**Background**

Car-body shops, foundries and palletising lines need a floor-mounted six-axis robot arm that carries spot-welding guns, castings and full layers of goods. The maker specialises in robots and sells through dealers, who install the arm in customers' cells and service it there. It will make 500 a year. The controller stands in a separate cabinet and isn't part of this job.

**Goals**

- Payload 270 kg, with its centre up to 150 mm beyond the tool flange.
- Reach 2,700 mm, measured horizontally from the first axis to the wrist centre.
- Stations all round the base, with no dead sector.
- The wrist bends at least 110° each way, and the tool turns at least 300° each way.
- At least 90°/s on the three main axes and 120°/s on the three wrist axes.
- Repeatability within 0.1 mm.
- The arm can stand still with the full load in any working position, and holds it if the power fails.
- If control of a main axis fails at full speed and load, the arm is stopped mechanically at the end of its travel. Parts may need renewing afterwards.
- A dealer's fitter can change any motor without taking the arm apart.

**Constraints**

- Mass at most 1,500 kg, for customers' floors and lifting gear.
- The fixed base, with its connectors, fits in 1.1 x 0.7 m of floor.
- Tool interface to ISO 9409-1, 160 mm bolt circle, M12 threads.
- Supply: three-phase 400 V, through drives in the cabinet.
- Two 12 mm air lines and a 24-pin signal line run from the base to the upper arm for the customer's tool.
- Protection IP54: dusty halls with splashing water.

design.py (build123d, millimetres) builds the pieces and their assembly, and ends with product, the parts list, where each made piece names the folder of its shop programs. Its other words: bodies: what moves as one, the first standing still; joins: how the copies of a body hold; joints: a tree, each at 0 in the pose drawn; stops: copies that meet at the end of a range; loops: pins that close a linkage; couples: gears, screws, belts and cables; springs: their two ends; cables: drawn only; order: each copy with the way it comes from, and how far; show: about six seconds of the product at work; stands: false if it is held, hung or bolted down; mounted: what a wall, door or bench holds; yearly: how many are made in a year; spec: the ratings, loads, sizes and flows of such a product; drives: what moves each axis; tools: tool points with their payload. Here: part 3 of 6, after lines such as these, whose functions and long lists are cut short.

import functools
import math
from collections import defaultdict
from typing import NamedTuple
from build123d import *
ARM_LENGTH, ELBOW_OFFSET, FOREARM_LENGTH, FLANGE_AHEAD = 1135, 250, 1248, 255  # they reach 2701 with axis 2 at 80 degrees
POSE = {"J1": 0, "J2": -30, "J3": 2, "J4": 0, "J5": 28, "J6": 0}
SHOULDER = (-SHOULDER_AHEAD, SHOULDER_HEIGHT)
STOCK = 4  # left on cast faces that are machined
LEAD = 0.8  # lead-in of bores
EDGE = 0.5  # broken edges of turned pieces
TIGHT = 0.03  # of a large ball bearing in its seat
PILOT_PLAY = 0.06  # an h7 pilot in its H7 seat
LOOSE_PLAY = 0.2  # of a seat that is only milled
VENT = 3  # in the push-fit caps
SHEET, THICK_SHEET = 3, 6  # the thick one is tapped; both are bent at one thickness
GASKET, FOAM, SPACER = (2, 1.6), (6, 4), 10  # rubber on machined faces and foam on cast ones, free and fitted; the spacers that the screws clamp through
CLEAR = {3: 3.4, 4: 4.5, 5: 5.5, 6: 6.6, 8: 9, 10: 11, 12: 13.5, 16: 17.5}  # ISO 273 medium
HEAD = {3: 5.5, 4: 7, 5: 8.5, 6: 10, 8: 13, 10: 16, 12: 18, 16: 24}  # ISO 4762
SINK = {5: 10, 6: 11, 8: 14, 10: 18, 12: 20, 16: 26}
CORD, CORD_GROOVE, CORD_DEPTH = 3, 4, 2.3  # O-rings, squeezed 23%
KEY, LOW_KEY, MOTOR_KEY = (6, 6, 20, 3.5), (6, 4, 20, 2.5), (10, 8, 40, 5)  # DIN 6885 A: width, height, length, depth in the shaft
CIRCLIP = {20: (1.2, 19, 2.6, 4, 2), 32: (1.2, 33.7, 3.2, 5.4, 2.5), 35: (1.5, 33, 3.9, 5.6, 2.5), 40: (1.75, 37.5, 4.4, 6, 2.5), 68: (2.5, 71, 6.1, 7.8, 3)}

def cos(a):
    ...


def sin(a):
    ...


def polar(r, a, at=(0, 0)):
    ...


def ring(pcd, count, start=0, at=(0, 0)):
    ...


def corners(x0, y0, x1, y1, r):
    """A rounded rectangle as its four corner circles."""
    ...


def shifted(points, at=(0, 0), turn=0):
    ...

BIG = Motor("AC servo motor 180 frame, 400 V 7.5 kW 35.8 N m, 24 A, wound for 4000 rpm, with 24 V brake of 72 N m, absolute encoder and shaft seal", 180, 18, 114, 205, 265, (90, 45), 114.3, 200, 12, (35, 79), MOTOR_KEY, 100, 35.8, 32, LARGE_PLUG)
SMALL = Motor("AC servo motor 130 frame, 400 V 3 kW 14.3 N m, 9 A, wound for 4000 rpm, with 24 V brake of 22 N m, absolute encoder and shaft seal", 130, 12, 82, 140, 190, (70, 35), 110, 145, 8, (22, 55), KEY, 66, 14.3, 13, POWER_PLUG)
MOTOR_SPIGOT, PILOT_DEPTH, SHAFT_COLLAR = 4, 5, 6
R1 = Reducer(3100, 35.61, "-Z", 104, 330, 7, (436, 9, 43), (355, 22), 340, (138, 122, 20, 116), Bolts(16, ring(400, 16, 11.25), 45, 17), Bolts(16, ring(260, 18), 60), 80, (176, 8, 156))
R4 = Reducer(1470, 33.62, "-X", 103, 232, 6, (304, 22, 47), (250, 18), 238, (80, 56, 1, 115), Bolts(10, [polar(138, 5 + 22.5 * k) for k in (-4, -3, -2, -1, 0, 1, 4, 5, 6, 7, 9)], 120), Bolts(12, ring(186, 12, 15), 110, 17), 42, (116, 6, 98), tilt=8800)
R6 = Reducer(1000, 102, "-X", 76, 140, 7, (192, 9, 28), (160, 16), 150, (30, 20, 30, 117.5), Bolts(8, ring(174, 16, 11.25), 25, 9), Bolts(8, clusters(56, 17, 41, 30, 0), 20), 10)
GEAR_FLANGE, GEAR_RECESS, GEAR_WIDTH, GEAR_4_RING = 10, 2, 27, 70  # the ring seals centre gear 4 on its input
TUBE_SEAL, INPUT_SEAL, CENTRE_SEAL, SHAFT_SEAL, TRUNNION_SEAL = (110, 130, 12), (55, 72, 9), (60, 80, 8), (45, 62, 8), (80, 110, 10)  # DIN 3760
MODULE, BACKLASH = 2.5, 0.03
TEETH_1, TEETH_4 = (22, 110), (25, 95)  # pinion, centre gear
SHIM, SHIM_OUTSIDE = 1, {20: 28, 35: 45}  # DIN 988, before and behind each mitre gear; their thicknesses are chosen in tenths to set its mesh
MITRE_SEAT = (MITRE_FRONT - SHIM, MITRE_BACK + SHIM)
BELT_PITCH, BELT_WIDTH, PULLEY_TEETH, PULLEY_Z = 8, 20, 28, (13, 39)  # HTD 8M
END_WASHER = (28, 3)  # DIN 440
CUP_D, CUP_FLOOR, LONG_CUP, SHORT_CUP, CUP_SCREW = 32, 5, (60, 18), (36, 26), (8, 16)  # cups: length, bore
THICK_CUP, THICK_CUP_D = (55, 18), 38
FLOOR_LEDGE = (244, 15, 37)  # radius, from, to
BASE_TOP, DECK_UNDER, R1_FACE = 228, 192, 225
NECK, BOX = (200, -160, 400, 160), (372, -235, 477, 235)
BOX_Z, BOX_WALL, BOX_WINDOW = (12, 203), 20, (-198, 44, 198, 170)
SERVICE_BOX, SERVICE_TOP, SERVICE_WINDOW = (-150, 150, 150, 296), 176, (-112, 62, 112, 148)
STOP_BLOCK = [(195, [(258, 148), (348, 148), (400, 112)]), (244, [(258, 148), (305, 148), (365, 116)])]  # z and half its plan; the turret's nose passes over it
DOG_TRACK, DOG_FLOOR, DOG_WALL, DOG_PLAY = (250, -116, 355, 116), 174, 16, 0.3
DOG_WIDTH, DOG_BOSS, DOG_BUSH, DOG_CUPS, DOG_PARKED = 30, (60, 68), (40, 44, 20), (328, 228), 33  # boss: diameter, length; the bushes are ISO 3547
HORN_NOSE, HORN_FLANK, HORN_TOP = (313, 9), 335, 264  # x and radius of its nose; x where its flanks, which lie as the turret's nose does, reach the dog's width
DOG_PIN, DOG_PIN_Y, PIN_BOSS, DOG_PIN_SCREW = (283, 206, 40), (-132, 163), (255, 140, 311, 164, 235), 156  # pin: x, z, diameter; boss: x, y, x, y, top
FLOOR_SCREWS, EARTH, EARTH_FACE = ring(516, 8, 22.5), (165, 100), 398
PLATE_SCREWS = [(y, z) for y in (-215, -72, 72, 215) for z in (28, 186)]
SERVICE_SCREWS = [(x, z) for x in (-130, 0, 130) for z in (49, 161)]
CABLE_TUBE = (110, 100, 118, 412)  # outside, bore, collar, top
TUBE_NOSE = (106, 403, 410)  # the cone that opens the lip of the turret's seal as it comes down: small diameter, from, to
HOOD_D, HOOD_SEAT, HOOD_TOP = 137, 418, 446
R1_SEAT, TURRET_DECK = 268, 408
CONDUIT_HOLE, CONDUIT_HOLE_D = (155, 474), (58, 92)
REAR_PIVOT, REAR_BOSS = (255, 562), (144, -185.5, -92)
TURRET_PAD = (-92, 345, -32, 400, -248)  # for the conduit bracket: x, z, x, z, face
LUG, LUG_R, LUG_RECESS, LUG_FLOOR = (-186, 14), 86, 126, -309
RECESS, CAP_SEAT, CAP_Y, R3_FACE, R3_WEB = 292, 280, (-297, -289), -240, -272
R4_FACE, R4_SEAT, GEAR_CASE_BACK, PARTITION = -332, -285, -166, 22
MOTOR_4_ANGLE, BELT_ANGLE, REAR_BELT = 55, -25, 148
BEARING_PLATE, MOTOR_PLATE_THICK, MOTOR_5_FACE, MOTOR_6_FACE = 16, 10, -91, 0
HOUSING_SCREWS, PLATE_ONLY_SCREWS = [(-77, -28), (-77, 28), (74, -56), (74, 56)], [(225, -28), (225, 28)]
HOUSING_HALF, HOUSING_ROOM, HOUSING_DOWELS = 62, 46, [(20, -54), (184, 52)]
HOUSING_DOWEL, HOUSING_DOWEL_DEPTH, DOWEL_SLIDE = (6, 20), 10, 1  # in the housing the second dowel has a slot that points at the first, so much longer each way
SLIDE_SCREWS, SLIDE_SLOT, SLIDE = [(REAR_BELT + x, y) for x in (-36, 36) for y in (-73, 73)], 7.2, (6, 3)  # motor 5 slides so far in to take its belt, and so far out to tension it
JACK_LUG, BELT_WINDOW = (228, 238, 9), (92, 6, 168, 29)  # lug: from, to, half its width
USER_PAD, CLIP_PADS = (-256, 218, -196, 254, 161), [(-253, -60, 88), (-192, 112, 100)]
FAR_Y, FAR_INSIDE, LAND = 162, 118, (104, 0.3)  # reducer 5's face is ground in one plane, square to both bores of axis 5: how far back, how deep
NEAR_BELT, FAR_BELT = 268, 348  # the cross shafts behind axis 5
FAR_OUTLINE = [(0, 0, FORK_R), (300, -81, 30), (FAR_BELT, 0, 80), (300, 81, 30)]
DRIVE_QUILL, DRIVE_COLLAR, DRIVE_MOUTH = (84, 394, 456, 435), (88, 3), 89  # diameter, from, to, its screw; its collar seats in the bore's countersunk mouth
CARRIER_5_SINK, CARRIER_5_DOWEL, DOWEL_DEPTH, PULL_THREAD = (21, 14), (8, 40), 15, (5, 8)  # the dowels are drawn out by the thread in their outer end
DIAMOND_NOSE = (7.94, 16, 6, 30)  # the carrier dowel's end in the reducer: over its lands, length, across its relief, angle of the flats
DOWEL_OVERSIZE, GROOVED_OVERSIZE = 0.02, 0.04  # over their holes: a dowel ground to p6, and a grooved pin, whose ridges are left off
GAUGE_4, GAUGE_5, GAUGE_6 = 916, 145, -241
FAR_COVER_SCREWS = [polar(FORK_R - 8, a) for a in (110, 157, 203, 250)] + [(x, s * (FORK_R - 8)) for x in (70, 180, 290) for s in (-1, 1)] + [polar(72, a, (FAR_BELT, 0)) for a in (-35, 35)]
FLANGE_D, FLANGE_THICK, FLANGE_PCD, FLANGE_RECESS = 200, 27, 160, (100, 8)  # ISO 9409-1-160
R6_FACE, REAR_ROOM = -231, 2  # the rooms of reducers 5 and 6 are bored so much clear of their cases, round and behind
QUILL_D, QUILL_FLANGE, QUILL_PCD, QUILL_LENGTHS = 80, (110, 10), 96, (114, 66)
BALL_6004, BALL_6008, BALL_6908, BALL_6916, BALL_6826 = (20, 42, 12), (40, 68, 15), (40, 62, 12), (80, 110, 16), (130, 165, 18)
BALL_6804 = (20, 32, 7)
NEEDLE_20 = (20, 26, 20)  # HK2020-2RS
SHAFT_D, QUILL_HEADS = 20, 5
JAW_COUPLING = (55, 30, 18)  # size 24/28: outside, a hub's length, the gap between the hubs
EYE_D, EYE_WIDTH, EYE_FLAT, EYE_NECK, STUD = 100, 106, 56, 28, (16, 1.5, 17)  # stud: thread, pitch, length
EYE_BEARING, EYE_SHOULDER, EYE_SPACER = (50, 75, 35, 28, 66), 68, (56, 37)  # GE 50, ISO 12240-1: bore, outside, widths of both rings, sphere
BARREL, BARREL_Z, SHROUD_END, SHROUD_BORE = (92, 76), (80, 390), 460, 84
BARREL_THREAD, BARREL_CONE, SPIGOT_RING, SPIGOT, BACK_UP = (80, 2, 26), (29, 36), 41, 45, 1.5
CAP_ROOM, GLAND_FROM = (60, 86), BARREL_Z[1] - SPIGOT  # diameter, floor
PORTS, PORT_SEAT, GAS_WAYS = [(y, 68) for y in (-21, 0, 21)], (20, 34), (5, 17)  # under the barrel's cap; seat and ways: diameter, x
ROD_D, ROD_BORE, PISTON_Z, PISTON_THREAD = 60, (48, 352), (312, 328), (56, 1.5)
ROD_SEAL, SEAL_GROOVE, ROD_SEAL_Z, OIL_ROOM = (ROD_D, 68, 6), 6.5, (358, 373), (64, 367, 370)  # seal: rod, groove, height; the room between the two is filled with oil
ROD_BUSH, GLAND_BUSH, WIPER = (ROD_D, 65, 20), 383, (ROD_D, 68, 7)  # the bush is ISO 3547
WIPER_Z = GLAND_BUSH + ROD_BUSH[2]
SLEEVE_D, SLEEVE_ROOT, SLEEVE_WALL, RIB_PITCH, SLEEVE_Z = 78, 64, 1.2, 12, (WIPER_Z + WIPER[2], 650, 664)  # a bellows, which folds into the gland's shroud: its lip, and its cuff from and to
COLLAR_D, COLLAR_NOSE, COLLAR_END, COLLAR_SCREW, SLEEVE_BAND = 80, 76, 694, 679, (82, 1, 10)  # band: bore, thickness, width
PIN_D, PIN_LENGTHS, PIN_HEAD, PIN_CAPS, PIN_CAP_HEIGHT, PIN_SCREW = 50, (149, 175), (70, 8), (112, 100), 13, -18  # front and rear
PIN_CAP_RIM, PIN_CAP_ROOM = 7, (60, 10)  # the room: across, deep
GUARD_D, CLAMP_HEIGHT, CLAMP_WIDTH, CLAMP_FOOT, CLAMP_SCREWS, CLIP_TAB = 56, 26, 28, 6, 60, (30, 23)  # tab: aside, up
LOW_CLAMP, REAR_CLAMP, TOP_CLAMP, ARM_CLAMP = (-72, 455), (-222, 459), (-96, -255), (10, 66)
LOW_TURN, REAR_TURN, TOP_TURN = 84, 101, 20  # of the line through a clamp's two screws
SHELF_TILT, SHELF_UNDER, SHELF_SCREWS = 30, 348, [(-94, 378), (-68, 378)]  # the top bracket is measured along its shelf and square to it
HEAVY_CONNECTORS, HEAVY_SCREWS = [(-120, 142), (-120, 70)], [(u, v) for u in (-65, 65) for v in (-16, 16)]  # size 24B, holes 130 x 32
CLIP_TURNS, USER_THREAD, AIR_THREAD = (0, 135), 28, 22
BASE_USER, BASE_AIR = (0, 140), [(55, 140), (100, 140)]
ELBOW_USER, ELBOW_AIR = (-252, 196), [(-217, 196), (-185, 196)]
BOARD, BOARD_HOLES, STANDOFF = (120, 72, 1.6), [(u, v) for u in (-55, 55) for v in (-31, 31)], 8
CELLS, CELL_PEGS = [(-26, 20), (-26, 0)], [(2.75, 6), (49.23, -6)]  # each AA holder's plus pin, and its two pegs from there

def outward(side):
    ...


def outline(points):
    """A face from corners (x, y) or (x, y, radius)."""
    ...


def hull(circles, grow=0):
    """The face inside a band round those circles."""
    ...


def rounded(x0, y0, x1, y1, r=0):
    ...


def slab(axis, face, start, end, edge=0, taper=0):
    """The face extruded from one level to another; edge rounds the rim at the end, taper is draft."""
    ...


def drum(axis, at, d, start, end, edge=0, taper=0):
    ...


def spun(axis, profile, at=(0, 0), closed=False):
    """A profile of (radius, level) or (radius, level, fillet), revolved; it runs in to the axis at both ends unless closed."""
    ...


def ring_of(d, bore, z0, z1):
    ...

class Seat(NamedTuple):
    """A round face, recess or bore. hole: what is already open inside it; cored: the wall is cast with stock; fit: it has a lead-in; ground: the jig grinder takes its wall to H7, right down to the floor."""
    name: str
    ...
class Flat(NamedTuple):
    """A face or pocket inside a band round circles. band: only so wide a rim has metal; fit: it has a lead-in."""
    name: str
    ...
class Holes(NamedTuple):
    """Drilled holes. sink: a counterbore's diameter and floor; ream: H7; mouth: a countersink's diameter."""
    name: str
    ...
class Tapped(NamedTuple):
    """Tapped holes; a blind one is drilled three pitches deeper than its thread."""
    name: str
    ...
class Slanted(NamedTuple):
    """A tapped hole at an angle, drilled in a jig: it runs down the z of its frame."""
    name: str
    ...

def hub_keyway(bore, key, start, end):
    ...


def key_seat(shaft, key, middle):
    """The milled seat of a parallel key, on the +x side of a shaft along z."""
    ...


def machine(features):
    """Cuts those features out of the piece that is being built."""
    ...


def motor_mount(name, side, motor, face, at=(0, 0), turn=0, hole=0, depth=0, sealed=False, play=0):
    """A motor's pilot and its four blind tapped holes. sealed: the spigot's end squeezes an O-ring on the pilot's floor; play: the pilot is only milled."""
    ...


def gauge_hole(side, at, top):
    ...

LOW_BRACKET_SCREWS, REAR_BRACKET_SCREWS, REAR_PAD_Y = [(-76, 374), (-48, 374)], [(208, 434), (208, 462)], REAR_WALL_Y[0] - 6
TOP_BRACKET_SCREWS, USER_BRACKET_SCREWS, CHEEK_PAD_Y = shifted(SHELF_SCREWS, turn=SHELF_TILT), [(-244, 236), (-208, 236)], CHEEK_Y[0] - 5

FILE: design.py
# ================================================================ belt housing and bearing plate: z = 0 is the joint between them, x runs to motor 5
PLATE_BACK = GEAR_CASE_BACK + BEARING_PLATE
HOUSING_TOP, TOWER_TOP = MOTOR_5_FACE - MOTOR_PLATE_THICK - PLATE_BACK, MOTOR_6_FACE - PLATE_BACK
HOUSING_OUTLINE, HOUSING_HEADS = corners(-HOUSING_HALF, -HOUSING_HALF, REAR_BELT + HOUSING_HALF, HOUSING_HALF, 14), HOUSING_TOP - 11
MOTOR_PLATE_HALF, JACK = 72, (0, HOUSING_TOP + MOTOR_PLATE_THICK / 2)
DOWEL_LINE = math.degrees(math.atan2(HOUSING_DOWELS[1][1] - HOUSING_DOWELS[0][1], HOUSING_DOWELS[1][0] - HOUSING_DOWELS[0][0]))
HOUSING_CUTS = [
    Flat("Joint face", "-Z", corners(-90, -70, 238, 70, 12), -STOCK, 0),
    Holes("Dowel hole", "-Z", HOUSING_DOWELS[:1], HOUSING_DOWEL[0], 0, HOUSING_DOWEL_DEPTH, ream=True),
    Flat("Dowel slot", "-Z", [(*polar(s * DOWEL_SLIDE, DOWEL_LINE, HOUSING_DOWELS[1]), HOUSING_DOWEL[0] / 2) for s in (-1, 1)], 0, HOUSING_DOWEL_DEPTH),
    Holes("Screws", "-Z", HOUSING_SCREWS + PLATE_ONLY_SCREWS, CLEAR[8], 0, HOUSING_TOP + STOCK),
    Flat("Motor plate face", "+Z", corners(HOUSING_HALF + 2, -100, JACK_LUG[0] - 2, 100, 12), HOUSING_TOP + STOCK, HOUSING_TOP),
    Flat("Motor 6 face", "+Z", corners(-66, -66, 66, 66, 12), TOWER_TOP + STOCK, TOWER_TOP),
    *motor_mount("Motor 6", "+Z", SMALL, TOWER_TOP, hole=2 * HOUSING_ROOM, play=LOOSE_PLAY),
    Holes("Screw heads", "+Z", HOUSING_SCREWS + PLATE_ONLY_SCREWS, CLEAR[8], HOUSING_TOP + STOCK, HOUSING_HEADS - 1, (SINK[8], HOUSING_HEADS)),
    Tapped("Slide screws", "+Z", SLIDE_SCREWS, 6, HOUSING_TOP, 14, True),
    Holes("Jack screw", "+X", [JACK], CLEAR[6], JACK_LUG[1], JACK_LUG[0] - 2),
]


@functools.cache
def belt_housing_casting():
    with BuildPart() as casting:
        add(slab("Z", hull(HOUSING_OUTLINE), -STOCK, HOUSING_TOP + STOCK))
        add(slab("Z", rounded(-HOUSING_HALF, -HOUSING_HALF, HOUSING_HALF, HOUSING_HALF, 14), HOUSING_TOP, TOWER_TOP + STOCK))
        for x, y in HOUSING_SCREWS + PLATE_ONLY_SCREWS:
            add(slab("Z", hull([(x, y, 10), (x + (REAR_BELT / 2 - x) / 8, 0.9 * y, 10)]), -STOCK, HOUSING_TOP + STOCK))
        for x, y in SLIDE_SCREWS:
            add(slab("Z", hull([(x, y, 8), (x, 0.8 * y, 10)]), HOUSING_TOP - 14, HOUSING_TOP + STOCK))
        start, end, half = JACK_LUG
        add(slab("Y", outline([(200, 12), (end, 34), (end, JACK[1] + half, 3), (start, JACK[1] + half, 3), (start, HOUSING_TOP + STOCK), (200, HOUSING_TOP + STOCK)]), -half, half))
        add(slab("Z", hull([(0, 0, HOUSING_ROOM), (REAR_BELT, 0, HOUSING_ROOM)]), -2 * STOCK, HOUSING_TOP - 10, edge=5), mode=Mode.SUBTRACT)
        for x in (0, REAR_BELT):
            add(drum("Z", (x, 0), 2 * HOUSING_ROOM - 2, 0, TOWER_TOP + 2 * STOCK), mode=Mode.SUBTRACT)
        add(slab("Y", rounded(*BELT_WINDOW, 8), HOUSING_ROOM - 10, HOUSING_HALF + 1), mode=Mode.SUBTRACT)  # through it the belt is led onto the motor's pulley, and its tension felt
    return casting.part


def make_belt_housing():
    with BuildPart() as housing:
        add(belt_housing_casting())
        machine(HOUSING_CUTS)
    return housing.part


PLATE_OUTLINE, PLATE_SPIGOT, PLATE_PILOT = corners(-88, -67, 236, 67, 30), CENTRE_SEAL[1] - 0.1, 2
PLATE_CUTS = [
    Seat("Shaft way", "+Z", 54, 0, -BEARING_PLATE - PLATE_PILOT),
    Seat("Bearing seat", "+Z", BALL_6908[1] + TIGHT, 0, -BALL_6908[2] - 1, 54, fit=True),  # its outer ring floats as the forearm warms
    Holes("Screws", "+Z", HOUSING_SCREWS, CLEAR[8], 0, -BEARING_PLATE),
    Holes("Dowels", "+Z", HOUSING_DOWELS, HOUSING_DOWEL[0], 0, -BEARING_PLATE, ream=True),
    Tapped("Housing screws", "+Z", PLATE_ONLY_SCREWS, 8, 0, BEARING_PLATE, True),
]


def make_bearing_plate():
    with BuildPart() as plate:
        add(slab("Z", hull(PLATE_OUTLINE), -BEARING_PLATE, 0))
        add(drum("Z", (0, 0), PLATE_SPIGOT, -BEARING_PLATE, -BEARING_PLATE - PLATE_PILOT))
        machine(PLATE_CUTS)
    return plate.part


# ================================================================ stop dog: z along its pin
DOG_BACK, DOG_TOP, HORN_ROOT = DOG_TRACK[2] - DOG_PLAY - DOG_PIN[0], HORN_TOP - DOG_PIN[1], STOP_BLOCK[1][0] - DOG_PIN[1]
DOG_OUTLINE = [(0, 0, DOG_BOSS[0] / 2), (DOG_BACK - 4, -14, 4), (DOG_BACK - 4, DOG_TOP - 4, 4), (HORN_NOSE[0] - DOG_PIN[0] - 4, DOG_TOP - 4, 4)]
HORN = [(HORN_NOSE[0] - DOG_PIN[0], 0, HORN_NOSE[1]), *corners(HORN_FLANK - DOG_PIN[0] - 4, -DOG_WIDTH / 2, DOG_BACK + 8, DOG_WIDTH / 2, 4)]  # seen from above
DOG_HEAD = (DOG_CUPS[0] - DOG_PIN[0], DOG_CUPS[1] - DOG_PIN[1])
DOG_CUTS = [*[Seat("Bush bore", side, DOG_BUSH[1], outward(side) * DOG_BOSS[1] / 2, 0, fit=True, ground=True) for side in ("+Z", "-Z")],
            Tapped("Cup screws", "+Z", [DOG_HEAD], CUP_SCREW[0], DOG_WIDTH / 2, DOG_WIDTH, True)]


def make_stop_dog():
    with BuildPart() as dog:
        add(slab("Z", hull(DOG_OUTLINE), -DOG_WIDTH / 2, DOG_WIDTH / 2))
        add(drum("Z", (0, 0), DOG_BOSS[0], -DOG_BOSS[1] / 2, DOG_BOSS[1] / 2))
        add(slab("Y", rounded(-DOG_BOSS[0], -DOG_WIDTH, DOG_BACK, DOG_WIDTH), HORN_ROOT, DOG_TOP) - slab("Y", hull(HORN), HORN_ROOT, DOG_TOP), mode=Mode.SUBTRACT)
        machine(DOG_CUTS)
    return dog.part


# ================================================================ turned pieces, each along z
CONE = None  # as a run's diameter: it leads from the run before to the run after


def steps(start, *runs):
    """Runs (diameter, to) that follow each other, as (diameter, from, to)."""
    return [(d, a, b) for (d, b), a in zip(runs, [start] + [to for _, to in runs])]


def contour(runs, metal, edge):
    """The corners (radius, z) of an outside (metal = -1) or a bore (metal = 1), with every sharp edge chamfered."""
    points = []
    for k, (d, start, end) in enumerate(runs):
        if d is not CONE:
            drops = [d if not 0 <= j < len(runs) else 0 if runs[j][0] is CONE else (runs[j][0] - d) * metal for j in (k - 1, k + 1)]
            first, last = (min(edge, drop / 4) if d and drop > 0.5 else 0 for drop in drops)
            points += [(d / 2 + metal * first, start)] * bool(first) + [(d / 2, start + first), (d / 2, end - last)] + [(d / 2 + metal * last, end)] * bool(last)
    return points


class Turned(NamedTuple):
    """outside, inside: runs; grooves, reliefs: (diameter, from, to), outside and inside; threads: (diameter, pitch, from, to, male)."""
    outside: list
    inside: list = ()
    grooves: list = ()
    reliefs: list = ()
    threads: list = ()
    edge: float = EDGE

    @property
    def ends(self):
        return self.outside[0][1], self.outside[-1][2]

    def blank(self):
        bore = contour(self.inside or [(0, *self.ends)], 1, self.edge)
        with BuildPart() as blank:
            add(spun("Z", contour(self.outside, -1, self.edge) + bore[::-1], closed=True))
            for d, start, end in self.grooves:
                add(ring_of(d + 12, d, start, end), mode=Mode.SUBTRACT)
            for d, start, end in self.reliefs:
                add(drum("Z", (0, 0), d, start, end), mode=Mode.SUBTRACT)
        return blank.part


def half_tooth(teeth, module, r, backlash):
    """Half the angle that a 20 degree involute tooth takes up at radius r."""
    pitch, involute = module * teeth / 2, lambda a: math.tan(a) - a
    return math.degrees((math.pi * module / 2 - backlash) / (2 * pitch) + involute(math.radians(20)) - involute(math.acos(min(pitch * cos(20) / r, 1))))


def over_teeth(teeth):
    return MODULE * (teeth + 2)


class Teeth(NamedTuple):
    """Hobbed; one tooth stands on +x."""
    count: int
    start: float
    end: float

    def tools(self):
        pitch = MODULE * self.count / 2
        root, past = pitch - 1.25 * MODULE, pitch + 1.1 * MODULE
        low, middle = max(pitch * cos(20), root + 0.3 * MODULE), 180 / self.count
        flank = [(r, middle - half_tooth(self.count, MODULE, r, BACKLASH)) for r in (low, (low + past) / 2, past)]
        foot = (root, flank[0][1] - math.degrees(0.2 * MODULE / root))
        left, right = ([polar(r, middle + s * a) for r, a in (foot, *flank)] for s in (-1, 1))
        edges = [Edge.make_three_point_arc(*side[1:]) for side in (left, right)] + [Edge.make_line(a, b) for a, b in (left[:2], right[:2], (left[0], right[0]), (left[-1], right[-1]))]
        gap = slab("Z", Face(Wire(edges)), self.start - 1, self.end + 1)
        return [Compound([Rot(0, 0, 2 * middle * k) * gap for k in range(self.count)])]


def circlip_groove(d, face, way):
    """The groove of a circlip that bears on that face from that way."""
    thick, groove, *_ = CIRCLIP[d]
    return groove, *sorted((face, face + way * (thick + 0.1)))


def cord_groove(bore, z):
    """The groove of an O-ring that seals in that bore."""
    return bore - 2 * CORD_DEPTH, z - CORD_GROOVE / 2, z + CORD_GROOVE / 2


def radial(name, d, z, angle, r, depth, fine=0, through=True):
    return Slanted(name, Plane((0, 0, z), z_dir=(*polar(1, angle), 0)).location, Tapped(name, "+Z", [(0, 0)], d, r, depth, through, fine))


def finished(turned, features=()):
    with BuildPart() as piece:
        add(turned.blank())
        machine(features)
    return piece.part


# ---------------------------------------------------------------- axes 1 to 4
TUBE_TURNED = Turned(steps(DECK_UNDER, (CABLE_TUBE[0] + 0.09, R1_FACE), (CABLE_TUBE[2], R1_FACE + 6), (CABLE_TUBE[0], TUBE_NOSE[1]), (CONE, TUBE_NOSE[2]), (TUBE_NOSE[0], CABLE_TUBE[3])),
                     steps(DECK_UNDER, (CABLE_TUBE[1], CABLE_TUBE[3])), edge=1)
HOOD = Turned(steps(TURRET_DECK + 1, (TUBE_SEAL[1] + 0.08, HOOD_SEAT), (HOOD_D, HOOD_TOP)), steps(TURRET_DECK + 1, (CABLE_TUBE[0] + 6, CABLE_TUBE[3] + 4), (CABLE_TUBE[1], HOOD_TOP)), edge=1)
DOG_PIN_TURNED = Turned(steps(DOG_PIN_Y[0], (DOG_PIN[2], DOG_PIN_Y[1])), grooves=[(DOG_PIN[2] - 2, DOG_PIN_SCREW - 3.5, DOG_PIN_SCREW + 3.5)], edge=1)  # its set screw sits in the groove


def make_cable_tube():
    return finished(TUBE_TURNED)


def make_cable_hood():
    return finished(HOOD)


def make_dog_pin():
    return finished(DOG_PIN_TURNED)


def crush_cup(length, bore, d=CUP_D):
    return Turned(steps(0, (d, length)), steps(0, (CLEAR[CUP_SCREW[0]], CUP_FLOOR), (bore, length)))


def make_long_crush_cup():
    return finished(crush_cup(*LONG_CUP))


def make_short_crush_cup():
    return finished(crush_cup(*SHORT_CUP))


def make_thick_crush_cup():
    return finished(crush_cup(*THICK_CUP, THICK_CUP_D))


def centre_gear_cuts(teeth, reducer):
    _, thread, pcd = reducer.gear_flange
    return [Holes("Screws", "+Z", ring(pcd, 6), CLEAR[thread], GEAR_WIDTH + 5, GEAR_RECESS, (SINK[thread], GEAR_WIDTH - 9)), Teeth(teeth, 0, GEAR_WIDTH)]


GEAR_1_SHOULDER, GEAR_4_HUB = GEAR_WIDTH + 5, 50
GEAR_1 = Turned(steps(0, (over_teeth(TEETH_1[1]), GEAR_WIDTH), (140, GEAR_1_SHOULDER), (BALL_6826[0], GEAR_1_SHOULDER + 17)), steps(0, (R1.gear_flange[0], GEAR_RECESS), (118, GEAR_1_SHOULDER + 17)))
GEAR_4 = Turned(steps(0, (over_teeth(TEETH_4[1]), GEAR_WIDTH), (CENTRE_SEAL[0], GEAR_4_HUB)), steps(0, (R4.gear_flange[0], GEAR_RECESS), (52, GEAR_4_HUB)))
GEAR_1_CUTS, GEAR_4_CUTS = centre_gear_cuts(TEETH_1[1], R1), centre_gear_cuts(TEETH_4[1], R4)


def make_centre_gear_1():
    return finished(GEAR_1, GEAR_1_CUTS)


def make_centre_gear_4():
    return finished(GEAR_4, GEAR_4_CUTS)


# the pinions are measured from their motor's flange
PINION_1_TEETH, PINION_1_SCREW, PINION_4_TEETH = (99, 127), 114, (23, 56)
PINION_1 = Turned(steps(27, (55, PINION_1_TEETH[0]), (over_teeth(TEETH_1[0]), PINION_1_TEETH[1])), steps(27, BIG.shaft, (CLEAR[12], PINION_1_SCREW), (SINK[12], PINION_1_TEETH[1])),
                  [(46, 85, PINION_1_TEETH[0])], [(43, 73, BIG.shaft[1])])
PINION_4 = Turned(steps(SHAFT_COLLAR, (36, PINION_4_TEETH[0]), (over_teeth(TEETH_4[0]), PINION_4_TEETH[1])), steps(SHAFT_COLLAR, (SMALL.shaft[0], PINION_4_TEETH[1])))
PINION_1_CUTS = [hub_keyway(BIG.shaft[0], BIG.key, 27, 74), Teeth(TEETH_1[0], *PINION_1_TEETH)]
PINION_4_CUTS = [hub_keyway(SMALL.shaft[0], SMALL.key, *PINION_4.ends), Teeth(TEETH_4[0], *PINION_4_TEETH)]


def make_pinion_1():
    return finished(PINION_1, PINION_1_CUTS)


def make_pinion_4():
    return finished(PINION_4, PINION_4_CUTS)


CAP_THICK = CAP_Y[1] - CAP_Y[0]
ELBOW_CAP = Turned(steps(0, (CAP_SEAT - LOOSE_PLAY, CAP_THICK)), steps(0, (CAP_SEAT - 20, CAP_THICK / 2), (0, CAP_THICK)), [cord_groove(CAP_SEAT, CAP_THICK / 2)])  # its O-ring holds it
ELBOW_CAP_CUTS = [Holes("Vent", "+Z", [(14 - CAP_SEAT / 2, 0)], VENT, CAP_THICK, 0)]  # so that trapped air can't push it out; a hook in it draws it


def make_elbow_cap():
    return finished(ELBOW_CAP, ELBOW_CAP_CUTS)


# ---------------------------------------------------------------- shafts in the forearm, measured from the wrist centre
NEAR_MITRE, FAR_MITRE = ((apex + MITRE_SEAT[0], apex + MITRE_SEAT[1]) for apex in (NEAR_BELT, FAR_BELT))
FRONT_BEARING, REAR_BEARING = FAR_MITRE[1], FOREARM_LENGTH + PLATE_BACK - BALL_6908[2]
REAR_PULLEY = FOREARM_LENGTH + MOTOR_5_FACE - SMALL.shaft[1] - PULLEY_Z[0]
THRUST_BEARING = REAR_PULLEY + PULLEY_Z[1]  # it holds the inner shaft lengthwise in the outer one, so that steel alone lies between the two gears
THRUST_BACK = THRUST_BEARING + BALL_6804[2]
THRUST_CLIP = THRUST_BACK + 3  # a spacer sets the outer shaft's circlip behind the inner shaft's, so that their lugs pass each other
OUTER_ENDS, OUTER_NOSE = (NEAR_MITRE[1] + 4, THRUST_CLIP + 5), 35
INNER_END = FOREARM_LENGTH + MOTOR_6_FACE - SMALL.shaft[1] - JAW_COUPLING[2]
NEEDLES = (OUTER_ENDS[0] + 1, FRONT_BEARING)  # both stand close behind the inner shaft's gear
OUTER_SHAFT = Turned(steps(OUTER_ENDS[0], (OUTER_NOSE - 1, FAR_MITRE[0] - 6), (OUTER_NOSE, FRONT_BEARING), (BALL_6008[0], FRONT_BEARING + BALL_6008[2]), (SHAFT_SEAL[0], DRIVE_QUILL[2] + 4), (48, REAR_BEARING), (BALL_6908[0], OUTER_ENDS[1])),
                     steps(OUTER_ENDS[0], (NEEDLE_20[1], NEEDLES[1] + NEEDLE_20[2]), (24, THRUST_BEARING - 3), (29, THRUST_BEARING), (BALL_6804[1] + 0.01, OUTER_ENDS[1])),
                     [circlip_groove(OUTER_NOSE, FAR_MITRE[0], -1), circlip_groove(BALL_6908[0], REAR_PULLEY + PULLEY_Z[1], 1)], [circlip_groove(BALL_6804[1], THRUST_CLIP, 1)])
OUTER_TRACK = (DRIVE_QUILL[2] - 12, DRIVE_QUILL[2] + 2)  # under the drive quill's lip seal the shaft is induction hardened and plunge ground, DIN 3760: from, to
OUTER_KEYS = [(OUTER_NOSE, sum(FAR_MITRE) / 2), (BALL_6908[0], REAR_PULLEY + sum(PULLEY_Z) / 2)]

OUTER_CUTS = [key_seat(d, LOW_KEY, z) for d, z in OUTER_KEYS]
NEEDLE_SPACER = Turned(steps(NEEDLES[0] + NEEDLE_20[2], (NEEDLE_20[1] - 0.1, NEEDLES[1])), steps(NEEDLES[0] + NEEDLE_20[2], (22, NEEDLES[1])), edge=0.3)
THRUST_SPACER = Turned(steps(THRUST_BACK, (BALL_6804[1] - 0.1, THRUST_CLIP)), steps(THRUST_BACK, (28.6, THRUST_CLIP)), edge=0.3)
INNER_SHAFT = Turned(steps(NEAR_MITRE[0] - 4, (SHAFT_D, INNER_END)), grooves=[circlip_groove(SHAFT_D, face, way) for faces in (NEAR_MITRE, (THRUST_BEARING, THRUST_BACK)) for face, way in zip(faces, (-1, 1))])
INNER_KEYS = [sum(NEAR_MITRE) / 2, INNER_END - JAW_COUPLING[1] / 2]
INNER_CUTS = [key_seat(SHAFT_D, KEY, z) for z in INNER_KEYS]
DRIVE_QUILL_RING, DRIVE_QUILL_END = DRIVE_QUILL[3] + 12, DRIVE_QUILL[2] + DRIVE_COLLAR[1]  # its O-ring stops short of the screw's hole
COLLAR_FROM = DRIVE_QUILL[2] - (DRIVE_MOUTH - DRIVE_COLLAR[0]) / 2 - LEAD
DRIVE_QUILL_TURNED = Turned(steps(DRIVE_QUILL[1], (DRIVE_QUILL[0] - PILOT_PLAY, COLLAR_FROM), (DRIVE_COLLAR[0], DRIVE_QUILL_END)),
                            steps(DRIVE_QUILL[1], (BALL_6008[1] - TIGHT, FRONT_BEARING + BALL_6008[2]), (58, DRIVE_QUILL_END - 9), (SHAFT_SEAL[1], DRIVE_QUILL_END)),
                            [cord_groove(DRIVE_QUILL[0], DRIVE_QUILL_RING)], [circlip_groove(BALL_6008[1], FRONT_BEARING, -1)], edge=LEAD)
DRIVE_QUILL_CUTS = [radial("Screw", 8, DRIVE_QUILL[3], 90, DRIVE_QUILL[0] / 2, 15)]


def make_outer_shaft():
    return finished(OUTER_SHAFT, OUTER_CUTS)


def make_needle_spacer():
    return finished(NEEDLE_SPACER)


def make_thrust_spacer():
    return finished(THRUST_SPACER)


def make_inner_shaft():
    return finished(INNER_SHAFT, INNER_CUTS)


def make_drive_quill():
    return finished(DRIVE_QUILL_TURNED, DRIVE_QUILL_CUTS)


# ---------------------------------------------------------------- quills and their shafts: z = 0 is the flange's seat
OUTER_BEARING, QUILL_BORE = -2 - BALL_6004[2], BALL_6004[1] - 0.01
QUILL_RINGS = (-8, -55)  # a quill seals behind its flange; the short one has a second groove, to seal in reducer 5 instead
QUILL_CUTS = [Holes("Screws", "+Z", ring(QUILL_PCD, 4, 45), CLEAR[6], QUILL_FLANGE[1], 0, (SINK[6], QUILL_HEADS))]


def inner_bearing(length):
    return 4 - length


def quill(length):
    inside = steps(-length, (QUILL_BORE, inner_bearing(length) + BALL_6004[2]), (36, OUTER_BEARING), (QUILL_BORE, QUILL_FLANGE[1]))
    return Turned(steps(-length, (QUILL_D - 0.03, 0), QUILL_FLANGE), inside, [cord_groove(QUILL_D, z) for z in QUILL_RINGS[:1 + (length == QUILL_LENGTHS[1])]], edge=LEAD)


def quill_shaft(length):
    mitre = inner_bearing(length) - (MITRE_SEAT[1] - MITRE_SEAT[0])
    grooves = [circlip_groove(SHAFT_D, mitre, -1), circlip_groove(SHAFT_D, PULLEY_Z[1], 1)] + [circlip_groove(SHAFT_D, inner_bearing(length), -1)] * (length == QUILL_LENGTHS[1])
    return Turned(steps(mitre - 3, (SHAFT_D, inner_bearing(length) + BALL_6004[2]), (25, OUTER_BEARING), (SHAFT_D, PULLEY_Z[1] + 3)), grooves=grooves)


def quill_keys(length):
    return inner_bearing(length) - (MITRE_SEAT[1] - MITRE_SEAT[0]) / 2, sum(PULLEY_Z) / 2


def quill_shaft_cuts(length):
    return [key_seat(SHAFT_D, KEY, z) for z in quill_keys(length)]


def make_long_quill():
    return finished(quill(QUILL_LENGTHS[0]), QUILL_CUTS)


def make_short_quill():
    return finished(quill(QUILL_LENGTHS[1]), QUILL_CUTS)


def make_cross_shaft():
    return finished(quill_shaft(QUILL_LENGTHS[0]), quill_shaft_cuts(QUILL_LENGTHS[0]))


def make_input_shaft():
    return finished(quill_shaft(QUILL_LENGTHS[1]), quill_shaft_cuts(QUILL_LENGTHS[1]))


# ---------------------------------------------------------------- tool flange, ISO 9409-1-160-11-M12: z = 0 is the tool's face
FLANGE_SEAT, FLANGE_HEADS, FLANGE_HOLES = -FLANGE_AHEAD - R6_FACE, -FLANGE_RECESS[1] - 8.5, ring(FLANGE_PCD, 12, -90)
TOOL_FLANGE = Turned(steps(-FLANGE_THICK, (FLANGE_D, 0)), steps(-FLANGE_THICK, (R6.carrier, FLANGE_SEAT), (0, -FLANGE_RECESS[1]), (FLANGE_RECESS[0], 0)), edge=1)
FLANGE_POCKETS = [[(*R6.carrier_bolts.points[first + k], 9) for k in (0, 1, 2, 3, 5, 4)] for first in (0, 6, 12)]  # the screws' heads lie under the floor of the centring recess
FLANGE_CUTS = [
    *[Flat("Bolt pockets", "+Z", pocket, 0, FLANGE_HEADS) for pocket in FLANGE_POCKETS],
    Holes("Carrier bolts", "+Z", R6.carrier_bolts.points, CLEAR[8], FLANGE_HEADS, FLANGE_SEAT),
    Holes("Dowel hole", "+Z", FLANGE_HOLES[:1], 12, 0, -14, ream=True),
    Tapped("Tool screws", "+Z", FLANGE_HOLES[1:], 12, 0, 18),
    gauge_hole("-Y", (0, -FLANGE_AHEAD - GAUGE_6), -FLANGE_D / 2),
]


def make_tool_flange():
    return finished(TOOL_FLANGE, FLANGE_CUTS)


# ---------------------------------------------------------------- balancer
FRONT_PIVOT = shifted([LUG], SHOULDER, POSE["J2"])[0]
BALANCER_LENGTH = math.dist(FRONT_PIVOT, REAR_PIVOT)
ROD_END, STUD_NECK = round(BALANCER_LENGTH - EYE_FLAT, 1), (13.6, 3)
EYE_OUTLINE, EYE_END, EYE_STEP = [(0, 0, EYE_D / 2), (EYE_FLAT, -EYE_NECK, STOCK), (EYE_FLAT, EYE_NECK, STOCK)], EYE_WIDTH / 2, EYE_BEARING[3] / 2
EYE_CUTS = [
    *[Flat("End", side, corners(-60, -56, 66, 56, 12), outward(side) * (EYE_END + STOCK), outward(side) * EYE_END) for side in ("-Z", "+Z")],
    Seat("Bearing seat", "-Z", EYE_BEARING[1], -EYE_END, EYE_STEP, EYE_SHOULDER - 2 * STOCK, cored=True, fit=True),
    Seat("Shoulder", "+Z", EYE_SHOULDER, EYE_END, EYE_STEP, EYE_SHOULDER - 2 * STOCK),  # on the turret's side, so that the eye can't work off its bearing
    Flat("Neck", "+X", corners(-46, -64, 46, 64, 12), EYE_FLAT + STOCK, EYE_FLAT),
    Tapped("Stud", "+X", [(0, 0)], STUD[0], EYE_FLAT, 20, True, STUD[1]),
]
SPACER_TURNED = Turned(steps(0, EYE_SPACER), steps(0, (PIN_D + 0.1, EYE_SPACER[1])))
THREAD_END, THREAD_FROM = BARREL_Z[0] + BARREL_THREAD[2], BARREL_Z[1] - BARREL_THREAD[2]
CAP_END, CAP_RING, GLAND_RING = BARREL_Z[0] + SPIGOT, BARREL_Z[0] + SPIGOT_RING, BARREL_Z[1] - SPIGOT_RING
CAP_GROOVE, GLAND_GROOVE = (cord_groove(BARREL[1], z) for z in (CAP_RING, GLAND_RING))
BARREL_CAP = Turned(steps(EYE_FLAT - STUD[2], (STUD[0], EYE_FLAT), (BARREL[0], BARREL_Z[0]), (BARREL_THREAD[0], THREAD_END), (BARREL[1] - 0.1, CAP_END)), steps(EYE_FLAT - STUD[2], (0, CAP_ROOM[1]), (CAP_ROOM[0], CAP_END)),
                    [(STUD_NECK[0], EYE_FLAT - STUD_NECK[1], EYE_FLAT), (BARREL_THREAD[0] - 3, BARREL_Z[0], BARREL_Z[0] + 4), (CAP_GROOVE[0], CAP_GROOVE[1] - BACK_UP, CAP_GROOVE[2])],
                    threads=[(*STUD[:2], EYE_FLAT - STUD[2], EYE_FLAT - STUD_NECK[1], True), (*BARREL_THREAD[:2], BARREL_Z[0] + 4, THREAD_END, True)], edge=1)
# Cap and front eye are a pair: the turned cap is tightened into its eye and marked underneath, so that the ports, cut at that mark, look down between the arm's ears
BARREL_CAP_CUTS = [
    *[Seat("Port seats", "+X", PORT_SEAT[0], BARREL[0] / 2, PORT_SEAT[1], at=port) for port in PORTS],
    Tapped("Ports", "+X", PORTS, 10, PORT_SEAT[1], 15, fine=1),
    Holes("Gas ways", "+Z", [(GAS_WAYS[1], y) for y, _ in PORTS], GAS_WAYS[0], CAP_ROOM[1], PORTS[0][1]),
]
BARREL_TURNED = Turned(steps(BARREL_Z[0], (BARREL[0], BARREL_Z[1])),
                       steps(BARREL_Z[0], (BARREL_THREAD[0], BARREL_Z[0] + BARREL_CONE[0]), (CONE, BARREL_Z[0] + BARREL_CONE[1]),
                             (BARREL[1], BARREL_Z[1] - BARREL_CONE[1]), (CONE, BARREL_Z[1] - BARREL_CONE[0]), (BARREL_THREAD[0], BARREL_Z[1])),
                       reliefs=[(BARREL_THREAD[0] + 1, THREAD_END, THREAD_END + 6), (BARREL_THREAD[0] + 1, THREAD_FROM - 6, THREAD_FROM)],
                       threads=[(*BARREL_THREAD[:2], BARREL_Z[0], THREAD_END, False), (*BARREL_THREAD[:2], THREAD_FROM, BARREL_Z[1], False)], edge=1)
GLAND = Turned(steps(GLAND_FROM, (BARREL[1] - 0.1, THREAD_FROM), (BARREL_THREAD[0], BARREL_Z[1]), (BARREL[0], SHROUD_END)),
               steps(GLAND_FROM, (ROD_D + 0.2, GLAND_BUSH), (ROD_BUSH[1], WIPER_Z), (WIPER[1], SLEEVE_Z[0]), (SHROUD_BORE, SHROUD_END)),
               [(*GLAND_GROOVE[:2], GLAND_GROOVE[2] + BACK_UP), (BARREL_THREAD[0] - 3, BARREL_Z[1] - 4, BARREL_Z[1])], [OIL_ROOM, *[(ROD_SEAL[1], z, z + SEAL_GROOVE) for z in ROD_SEAL_Z]],
               [(*BARREL_THREAD[:2], THREAD_FROM, BARREL_Z[1] - 4, True)], edge=1)
ROD = Turned(steps(PISTON_Z[0], (PISTON_THREAD[0], PISTON_Z[1]), (ROD_D, ROD_END), (STUD[0], ROD_END + STUD[2])), steps(PISTON_Z[0], (ROD_BORE[0], PISTON_Z[0] + ROD_BORE[1]), (0, ROD_END + STUD[2])),
             [(PISTON_THREAD[0] - 2.3, PISTON_Z[1] - 3, PISTON_Z[1]), (ROD_D - 2, COLLAR_SCREW - 4, COLLAR_SCREW + 4), (STUD_NECK[0], ROD_END, ROD_END + STUD_NECK[1])],
             threads=[(*PISTON_THREAD, PISTON_Z[0], PISTON_Z[1] - 3, True), (*STUD[:2], ROD_END + STUD_NECK[1], ROD_END + STUD[2], True)], edge=1)
PISTON = Turned(steps(PISTON_Z[0], (BARREL[1] - 0.1, PISTON_Z[1])), steps(PISTON_Z[0], (PISTON_THREAD[0], PISTON_Z[1])), threads=[(*PISTON_THREAD, *PISTON_Z, False)], edge=1)
PISTON_CUTS = [Holes("Gas ways", "+Z", ring(66, 4), GAS_WAYS[0], PISTON_Z[1], PISTON_Z[0])]
COLLAR = Turned(steps(SLEEVE_Z[1], (COLLAR_NOSE, SLEEVE_Z[2]), (COLLAR_D, COLLAR_END)), steps(SLEEVE_Z[1], (ROD_D + 0.2, COLLAR_END)), edge=1)
COLLAR_CUTS = [radial("Set screw", 6, COLLAR_SCREW, 180, COLLAR_D / 2, 11)]  # its tip sits in the rod's groove


def pivot_pin(length):
    """The O-ring on its head holds the cap"""
    return Turned(steps(-length, (PIN_D - 0.03, 0), PIN_HEAD), steps(-length, (CLEAR[12], PIN_SCREW), (SINK[12], PIN_HEAD[1])), [cord_groove(PIN_HEAD[0], PIN_HEAD[1] / 2)])


def pin_cap(d):
    """A cap that is wider than the eyes has a rim."""
    rim = [(d, PIN_CAP_RIM)] * (d > EYE_D)
    return Turned(steps(0.5, *rim, (EYE_D, PIN_CAP_HEIGHT)), steps(0.5, (PIN_HEAD[0] + 0.1, PIN_HEAD[1]), PIN_CAP_ROOM, (0, PIN_CAP_HEIGHT)), edge=1)


def pin_cap_cuts(d):
    return [Holes("Vent", "+X", [(0, PIN_HEAD[1] + 1)], VENT, EYE_D / 2, PIN_CAP_ROOM[0] / 2 - 1)]


@functools.cache
def eye_casting():
    seat, shoulder = EYE_BEARING[1] / 2 - STOCK, EYE_SHOULDER / 2 - STOCK
    with BuildPart() as casting:
        add(slab("Z", hull(EYE_OUTLINE), -EYE_END - STOCK, EYE_END + STOCK))
        add(spun("Z", [(seat, -EYE_WIDTH), (seat, EYE_STEP - STOCK), (shoulder, EYE_STEP), (shoulder, EYE_WIDTH)]), mode=Mode.SUBTRACT)
    return casting.part


def make_balancer_eye():
    with BuildPart() as eye:
        add(eye_casting())
        machine(EYE_CUTS)
    return eye.part


def make_eye_spacer():
    return finished(SPACER_TURNED)


def make_barrel_cap():
    return finished(BARREL_CAP, BARREL_CAP_CUTS)


def make_barrel():
    return finished(BARREL_TURNED)


def make_gland():
    return finished(GLAND)


def make_piston_rod():
    return finished(ROD)


def make_piston():
    return finished(PISTON, PISTON_CUTS)


def make_sleeve_collar():
    return finished(COLLAR, COLLAR_CUTS)


def make_front_pin():
    return finished(pivot_pin(PIN_LENGTHS[0]))


def make_rear_pin():
    return finished(pivot_pin(PIN_LENGTHS[1]))


def make_front_pin_cap():
    return finished(pin_cap(PIN_CAPS[0]), pin_cap_cuts(PIN_CAPS[0]))


def make_rear_pin_cap():
    return finished(pin_cap(PIN_CAPS[1]), pin_cap_cuts(PIN_CAPS[1]))


# ================================================================ sheet pieces
class Plate(NamedTuple):
    """Flat, inside a band round circles, from a level toward a side. holes: (points, diameter); tapped: (points, thread)."""
    side: str
    circles: list
    level: float
    thick: float
    holes: list = ()
    tapped: list = ()
    windows: list = ()

    @property
    def face(self):
        return self.level + outward(self.side) * self.thick

    def cut(self):
        with BuildPart() as plate:
            add(slab(self.side[1], hull(self.circles), self.level, self.face))
            machine([Flat("Window", self.side, window, self.face, self.level) for window in self.windows])
            machine([Holes("Holes", self.side, points, d, self.face, self.level) for points, d in (*self.holes, *self.tapped)])
        return plate.part


class Folded(NamedTuple):
    """A strip from one level to another along an axis; the sheet lies to the left of a path with square corners."""
    axis: str
    path: list
    start: float
    end: float
    thick: float
    features: list

    def bent(self):
        ways = [(Vector(b) - Vector(a)).normalized() for a, b in zip(self.path, self.path[1:])]
        one, other = [], []
        for k, point in enumerate(self.path):
            before, after = ways[max(k - 1, 0)], ways[min(k, len(ways) - 1)]
            turn = round(before.cross(after).Z)
            across = Vector(0, 0, self.thick).cross(before + after * abs(turn))
            one.append((*point, {1: 2, 0: 0, -1: 1}[turn] * self.thick))
            other.append((point[0] + across.X, point[1] + across.Y, {1: 1, 0: 0, -1: 2}[turn] * self.thick))
        with BuildPart() as bracket:
            add(slab(self.axis, outline(one + other[::-1]), self.start, self.end))
            machine(self.features)
        return bracket.part


def either_side(at, turn):
    """The two screws of a conduit clamp."""
    return ring(CLAMP_SCREWS, 2, turn, at)


def through_sheet(side, points, face, d, thick=THICK_SHEET, tapped=False):
    return Tapped("Tapped holes", side, points, d, face, thick, True) if tapped else Holes("Holes", side, points, d, face, face - outward(side) * thick)


def gasket(side, circles, face, sizes, screws, window):
    """It lies on that face, and is drawn at its free thickness; its holes grip the spacers."""
    free, fitted = sizes
    return Plate(side, circles, face - outward(side) * (free - fitted) / 2, free, [(screws, SPACER - 0.3)], windows=[window])


REAR_OUTLINE, SERVICE_OUTLINE, FLOOR_OUTLINE = corners(-227, 16, 227, 198, 8), corners(-142, 38, 142, 172, 8), [(0, 0, 269.5)]
SERVICE_MIDDLE = (0, (SERVICE_WINDOW[1] + SERVICE_WINDOW[3]) / 2)
CONNECTOR_PLATE = Plate("+X", REAR_OUTLINE, BOX[2] + FOAM[1], THICK_SHEET, [(PLATE_SCREWS, CLEAR[6]), ([BASE_USER], USER_THREAD + 0.5), (BASE_AIR, AIR_THREAD + 0.5)],
                        [([p for at in HEAVY_CONNECTORS for p in shifted(HEAVY_SCREWS, at)], 4)], [shifted(corners(-54, -18, 54, 18, 3), at) for at in HEAVY_CONNECTORS])
SERVICE_COVER = Plate("+Y", SERVICE_OUTLINE, SERVICE_BOX[3] + FOAM[1], SHEET, [(SERVICE_SCREWS, CLEAR[6]), (shifted(BOARD_HOLES, SERVICE_MIDDLE), 4.2)])
FLOOR_COVER = Plate("-Z", FLOOR_OUTLINE, FLOOR_LEDGE[1] - FOAM[1], SHEET, [(FLOOR_SCREWS, CLEAR[6])])
CONNECTOR_GASKET = gasket("+X", REAR_OUTLINE, BOX[2], FOAM, PLATE_SCREWS, corners(*BOX_WINDOW, 12))
SERVICE_GASKET = gasket("+Y", SERVICE_OUTLINE, SERVICE_BOX[3], FOAM, SERVICE_SCREWS, corners(*SERVICE_WINDOW, 12))
FLOOR_GASKET = gasket("-Z", FLOOR_OUTLINE, FLOOR_LEDGE[1], FOAM, FLOOR_SCREWS, [(0, 0, FLOOR_LEDGE[0] + 1)])
COVER_GASKET = gasket("+Y", FAR_OUTLINE, FAR_Y, GASKET, FAR_COVER_SCREWS, [(x, z, r - 20) for x, z, r in FAR_OUTLINE])
CONDUIT_PLATE = Plate("+Z", corners(-32, -16, 50, 106, 5), 0, THICK_SHEET, [([(-20, 0), (20, 0)], CLEAR[6])], [(either_side(ARM_CLAMP, 0), 6)])
MOTOR_PLATE_OUTLINE = [(REAR_BELT + x * s, y * s, 11) for s in (1, -1) for x, y in ((MOTOR_PLATE_HALF - 11, -54), (MOTOR_PLATE_HALF - 11, 54), (42, 73), (-42, 73))]
MOTOR_PLATE = Plate("+Z", MOTOR_PLATE_OUTLINE, HOUSING_TOP, MOTOR_PLATE_THICK, [([(REAR_BELT, 0)], SMALL.pilot + 2 * LOOSE_PLAY)], [(ring(SMALL.pcd, 4, 45, (REAR_BELT, 0)), SMALL.screw)],
                    [[(x - SLIDE[1], y, SLIDE_SLOT / 2), (x + SLIDE[0], y, SLIDE_SLOT / 2)] for x, y in SLIDE_SCREWS])
MOTOR_PLATE_CUTS = [Tapped("Jack screw", "+X", [JACK], 6, REAR_BELT + MOTOR_PLATE_HALF, 18, True)]
LOW_FACE, REAR_FACE, USER_FACE = -338, CONDUIT_HOLE[0] + CLAMP_HEIGHT, 183
LOW_BRACKET = Folded("X", [(TURRET_PAD[4], 362), (TURRET_PAD[4], 403), (LOW_FACE + THICK_SHEET, 403), (LOW_FACE + THICK_SHEET, 496)], -92, -30, THICK_SHEET,
                     [through_sheet("-Y", LOW_BRACKET_SCREWS, TURRET_PAD[4] - THICK_SHEET, CLEAR[6]), through_sheet("-Y", either_side(LOW_CLAMP, LOW_TURN), LOW_FACE, 6, tapped=True)])
REAR_BRACKET = Folded("Z", [(218, REAR_PAD_Y), (REAR_FACE, REAR_PAD_Y), (REAR_FACE, -244)], 420, 498, THICK_SHEET,
                      [through_sheet("-Y", REAR_BRACKET_SCREWS, REAR_PAD_Y - THICK_SHEET, CLEAR[6]), through_sheet("-X", either_side(REAR_CLAMP, REAR_TURN), REAR_FACE, 6, tapped=True)])
TOP_BRACKET = Folded("X", [(-286, SHELF_UNDER), (CHEEK_PAD_Y, SHELF_UNDER), (CHEEK_PAD_Y, 390)], -134, -57, THICK_SHEET,
                     [through_sheet("-Y", SHELF_SCREWS, CHEEK_PAD_Y - THICK_SHEET, CLEAR[6]), through_sheet("-Z", either_side(TOP_CLAMP, TOP_TURN), SHELF_UNDER, 6, tapped=True)])
USER_BRACKET = Folded("X", [(USER_PAD[4], USER_PAD[3]), (USER_PAD[4], USER_FACE - SHEET), (220, USER_FACE - SHEET)], -273, -168, SHEET,
                      [through_sheet("+Y", USER_BRACKET_SCREWS, USER_PAD[4] + SHEET, CLEAR[6], SHEET), through_sheet("+Z", [ELBOW_USER], USER_FACE, USER_THREAD + 0.5, SHEET), through_sheet("+Z", ELBOW_AIR, USER_FACE, AIR_THREAD + 0.5, SHEET)])


def make_connector_plate():
    return CONNECTOR_PLATE.cut()


def make_service_cover():
    return SERVICE_COVER.cut()


def make_connector_gasket():
    return CONNECTOR_GASKET.cut()


def make_floor_cover():
    return FLOOR_COVER.cut()


def make_floor_gasket():
    return FLOOR_GASKET.cut()


def make_service_gasket():
    return SERVICE_GASKET.cut()


def make_cover_gasket():
    return COVER_GASKET.cut()


def make_conduit_plate():
    return CONDUIT_PLATE.cut()


def make_motor_plate():
    with BuildPart() as plate:
        add(MOTOR_PLATE.cut())
        machine(MOTOR_PLATE_CUTS)
    return plate.part


def make_low_bracket():
    return LOW_BRACKET.bent()


def make_rear_bracket():
    return REAR_BRACKET.bent()


def make_top_bracket():
    return TOP_BRACKET.bent()


def make_user_bracket():
    return USER_BRACKET.bent()

def make_battery_board():
    with BuildPart() as board:
        with BuildSketch():
            Rectangle(*BOARD[:2])
            with Locations(BOARD_HOLES):
                Circle(1.6, mode=Mode.SUBTRACT)
            with Locations([peg for cell in CELLS for peg in shifted(CELL_PEGS, cell)]):
                Circle(1.32, mode=Mode.SUBTRACT)
        extrude(amount=BOARD[2])
    return board.part


# ================================================================ bought parts
def hexagon(flats, start, end):
    return slab("Z", outline(ring(flats / cos(30), 6)), start, end)


def make_cap_screw(d, length):
    with BuildPart() as screw:
        add(spun("Z", [(0.45 * d, -length), (d / 2, 0.05 * d - length), (d / 2, 0), (HEAD[d] / 2, 0), (HEAD[d] / 2, 0.9 * d), (HEAD[d] / 2 - 0.1 * d, d)]))
        add(hexagon(round(0.8 * d), 0.45 * d, d), mode=Mode.SUBTRACT)
    return screw.part


def make_set_screw(d, length):
    with BuildPart() as screw:
        add(spun("Z", [(0.35 * d, -length), (d / 2, 0.15 * d - length), (d / 2, 0)]))
        add(hexagon(d / 2, -0.4 * d, 0), mode=Mode.SUBTRACT)
    return screw.part


def make_dowel(d, length, oversize=0):
    return Turned(steps(0, (d + oversize, length)), edge=0.1 * d).blank()


def pull_thread():
    return Tapped("Pulling thread", "+Z", [(0, 0)], PULL_THREAD[0], CARRIER_5_DOWEL[1], PULL_THREAD[1])


def make_pull_dowel():
    """Its round shank is pressed into the cheek; its diamond nose bears only round the axis, and gives way along the radius."""
    d, length, across, angle = DIAMOND_NOSE
    tip = across / 2 * cos(angle) / sin(angle)
    nose = slab("Z", outline([(across / 2, 0), (0, tip), (-across / 2, 0), (0, -tip)]), 0, length) & drum("Z", (0, 0), d, 0, length)
    relief = drum("Z", (0, 0), 2 * d, 0, length) - nose
    with BuildPart() as dowel:
        add(make_dowel(*CARRIER_5_DOWEL, DOWEL_OVERSIZE))
        add(relief, mode=Mode.SUBTRACT)
        machine([pull_thread()])
    return dowel.part


def make_end_washer():
    return ring_of(END_WASHER[0], CLEAR[8], 0, END_WASHER[1])


def make_spacer(sizes):
    return ring_of(SPACER, 6.4, 0, sizes[1])


def make_washer(size):
    """A washer or a bonded seal."""
    return ring_of(*size[:2], 0, size[2])


def make_shim(d):
    return ring_of(SHIM_OUTSIDE[d], d + 0.1, 0, SHIM)
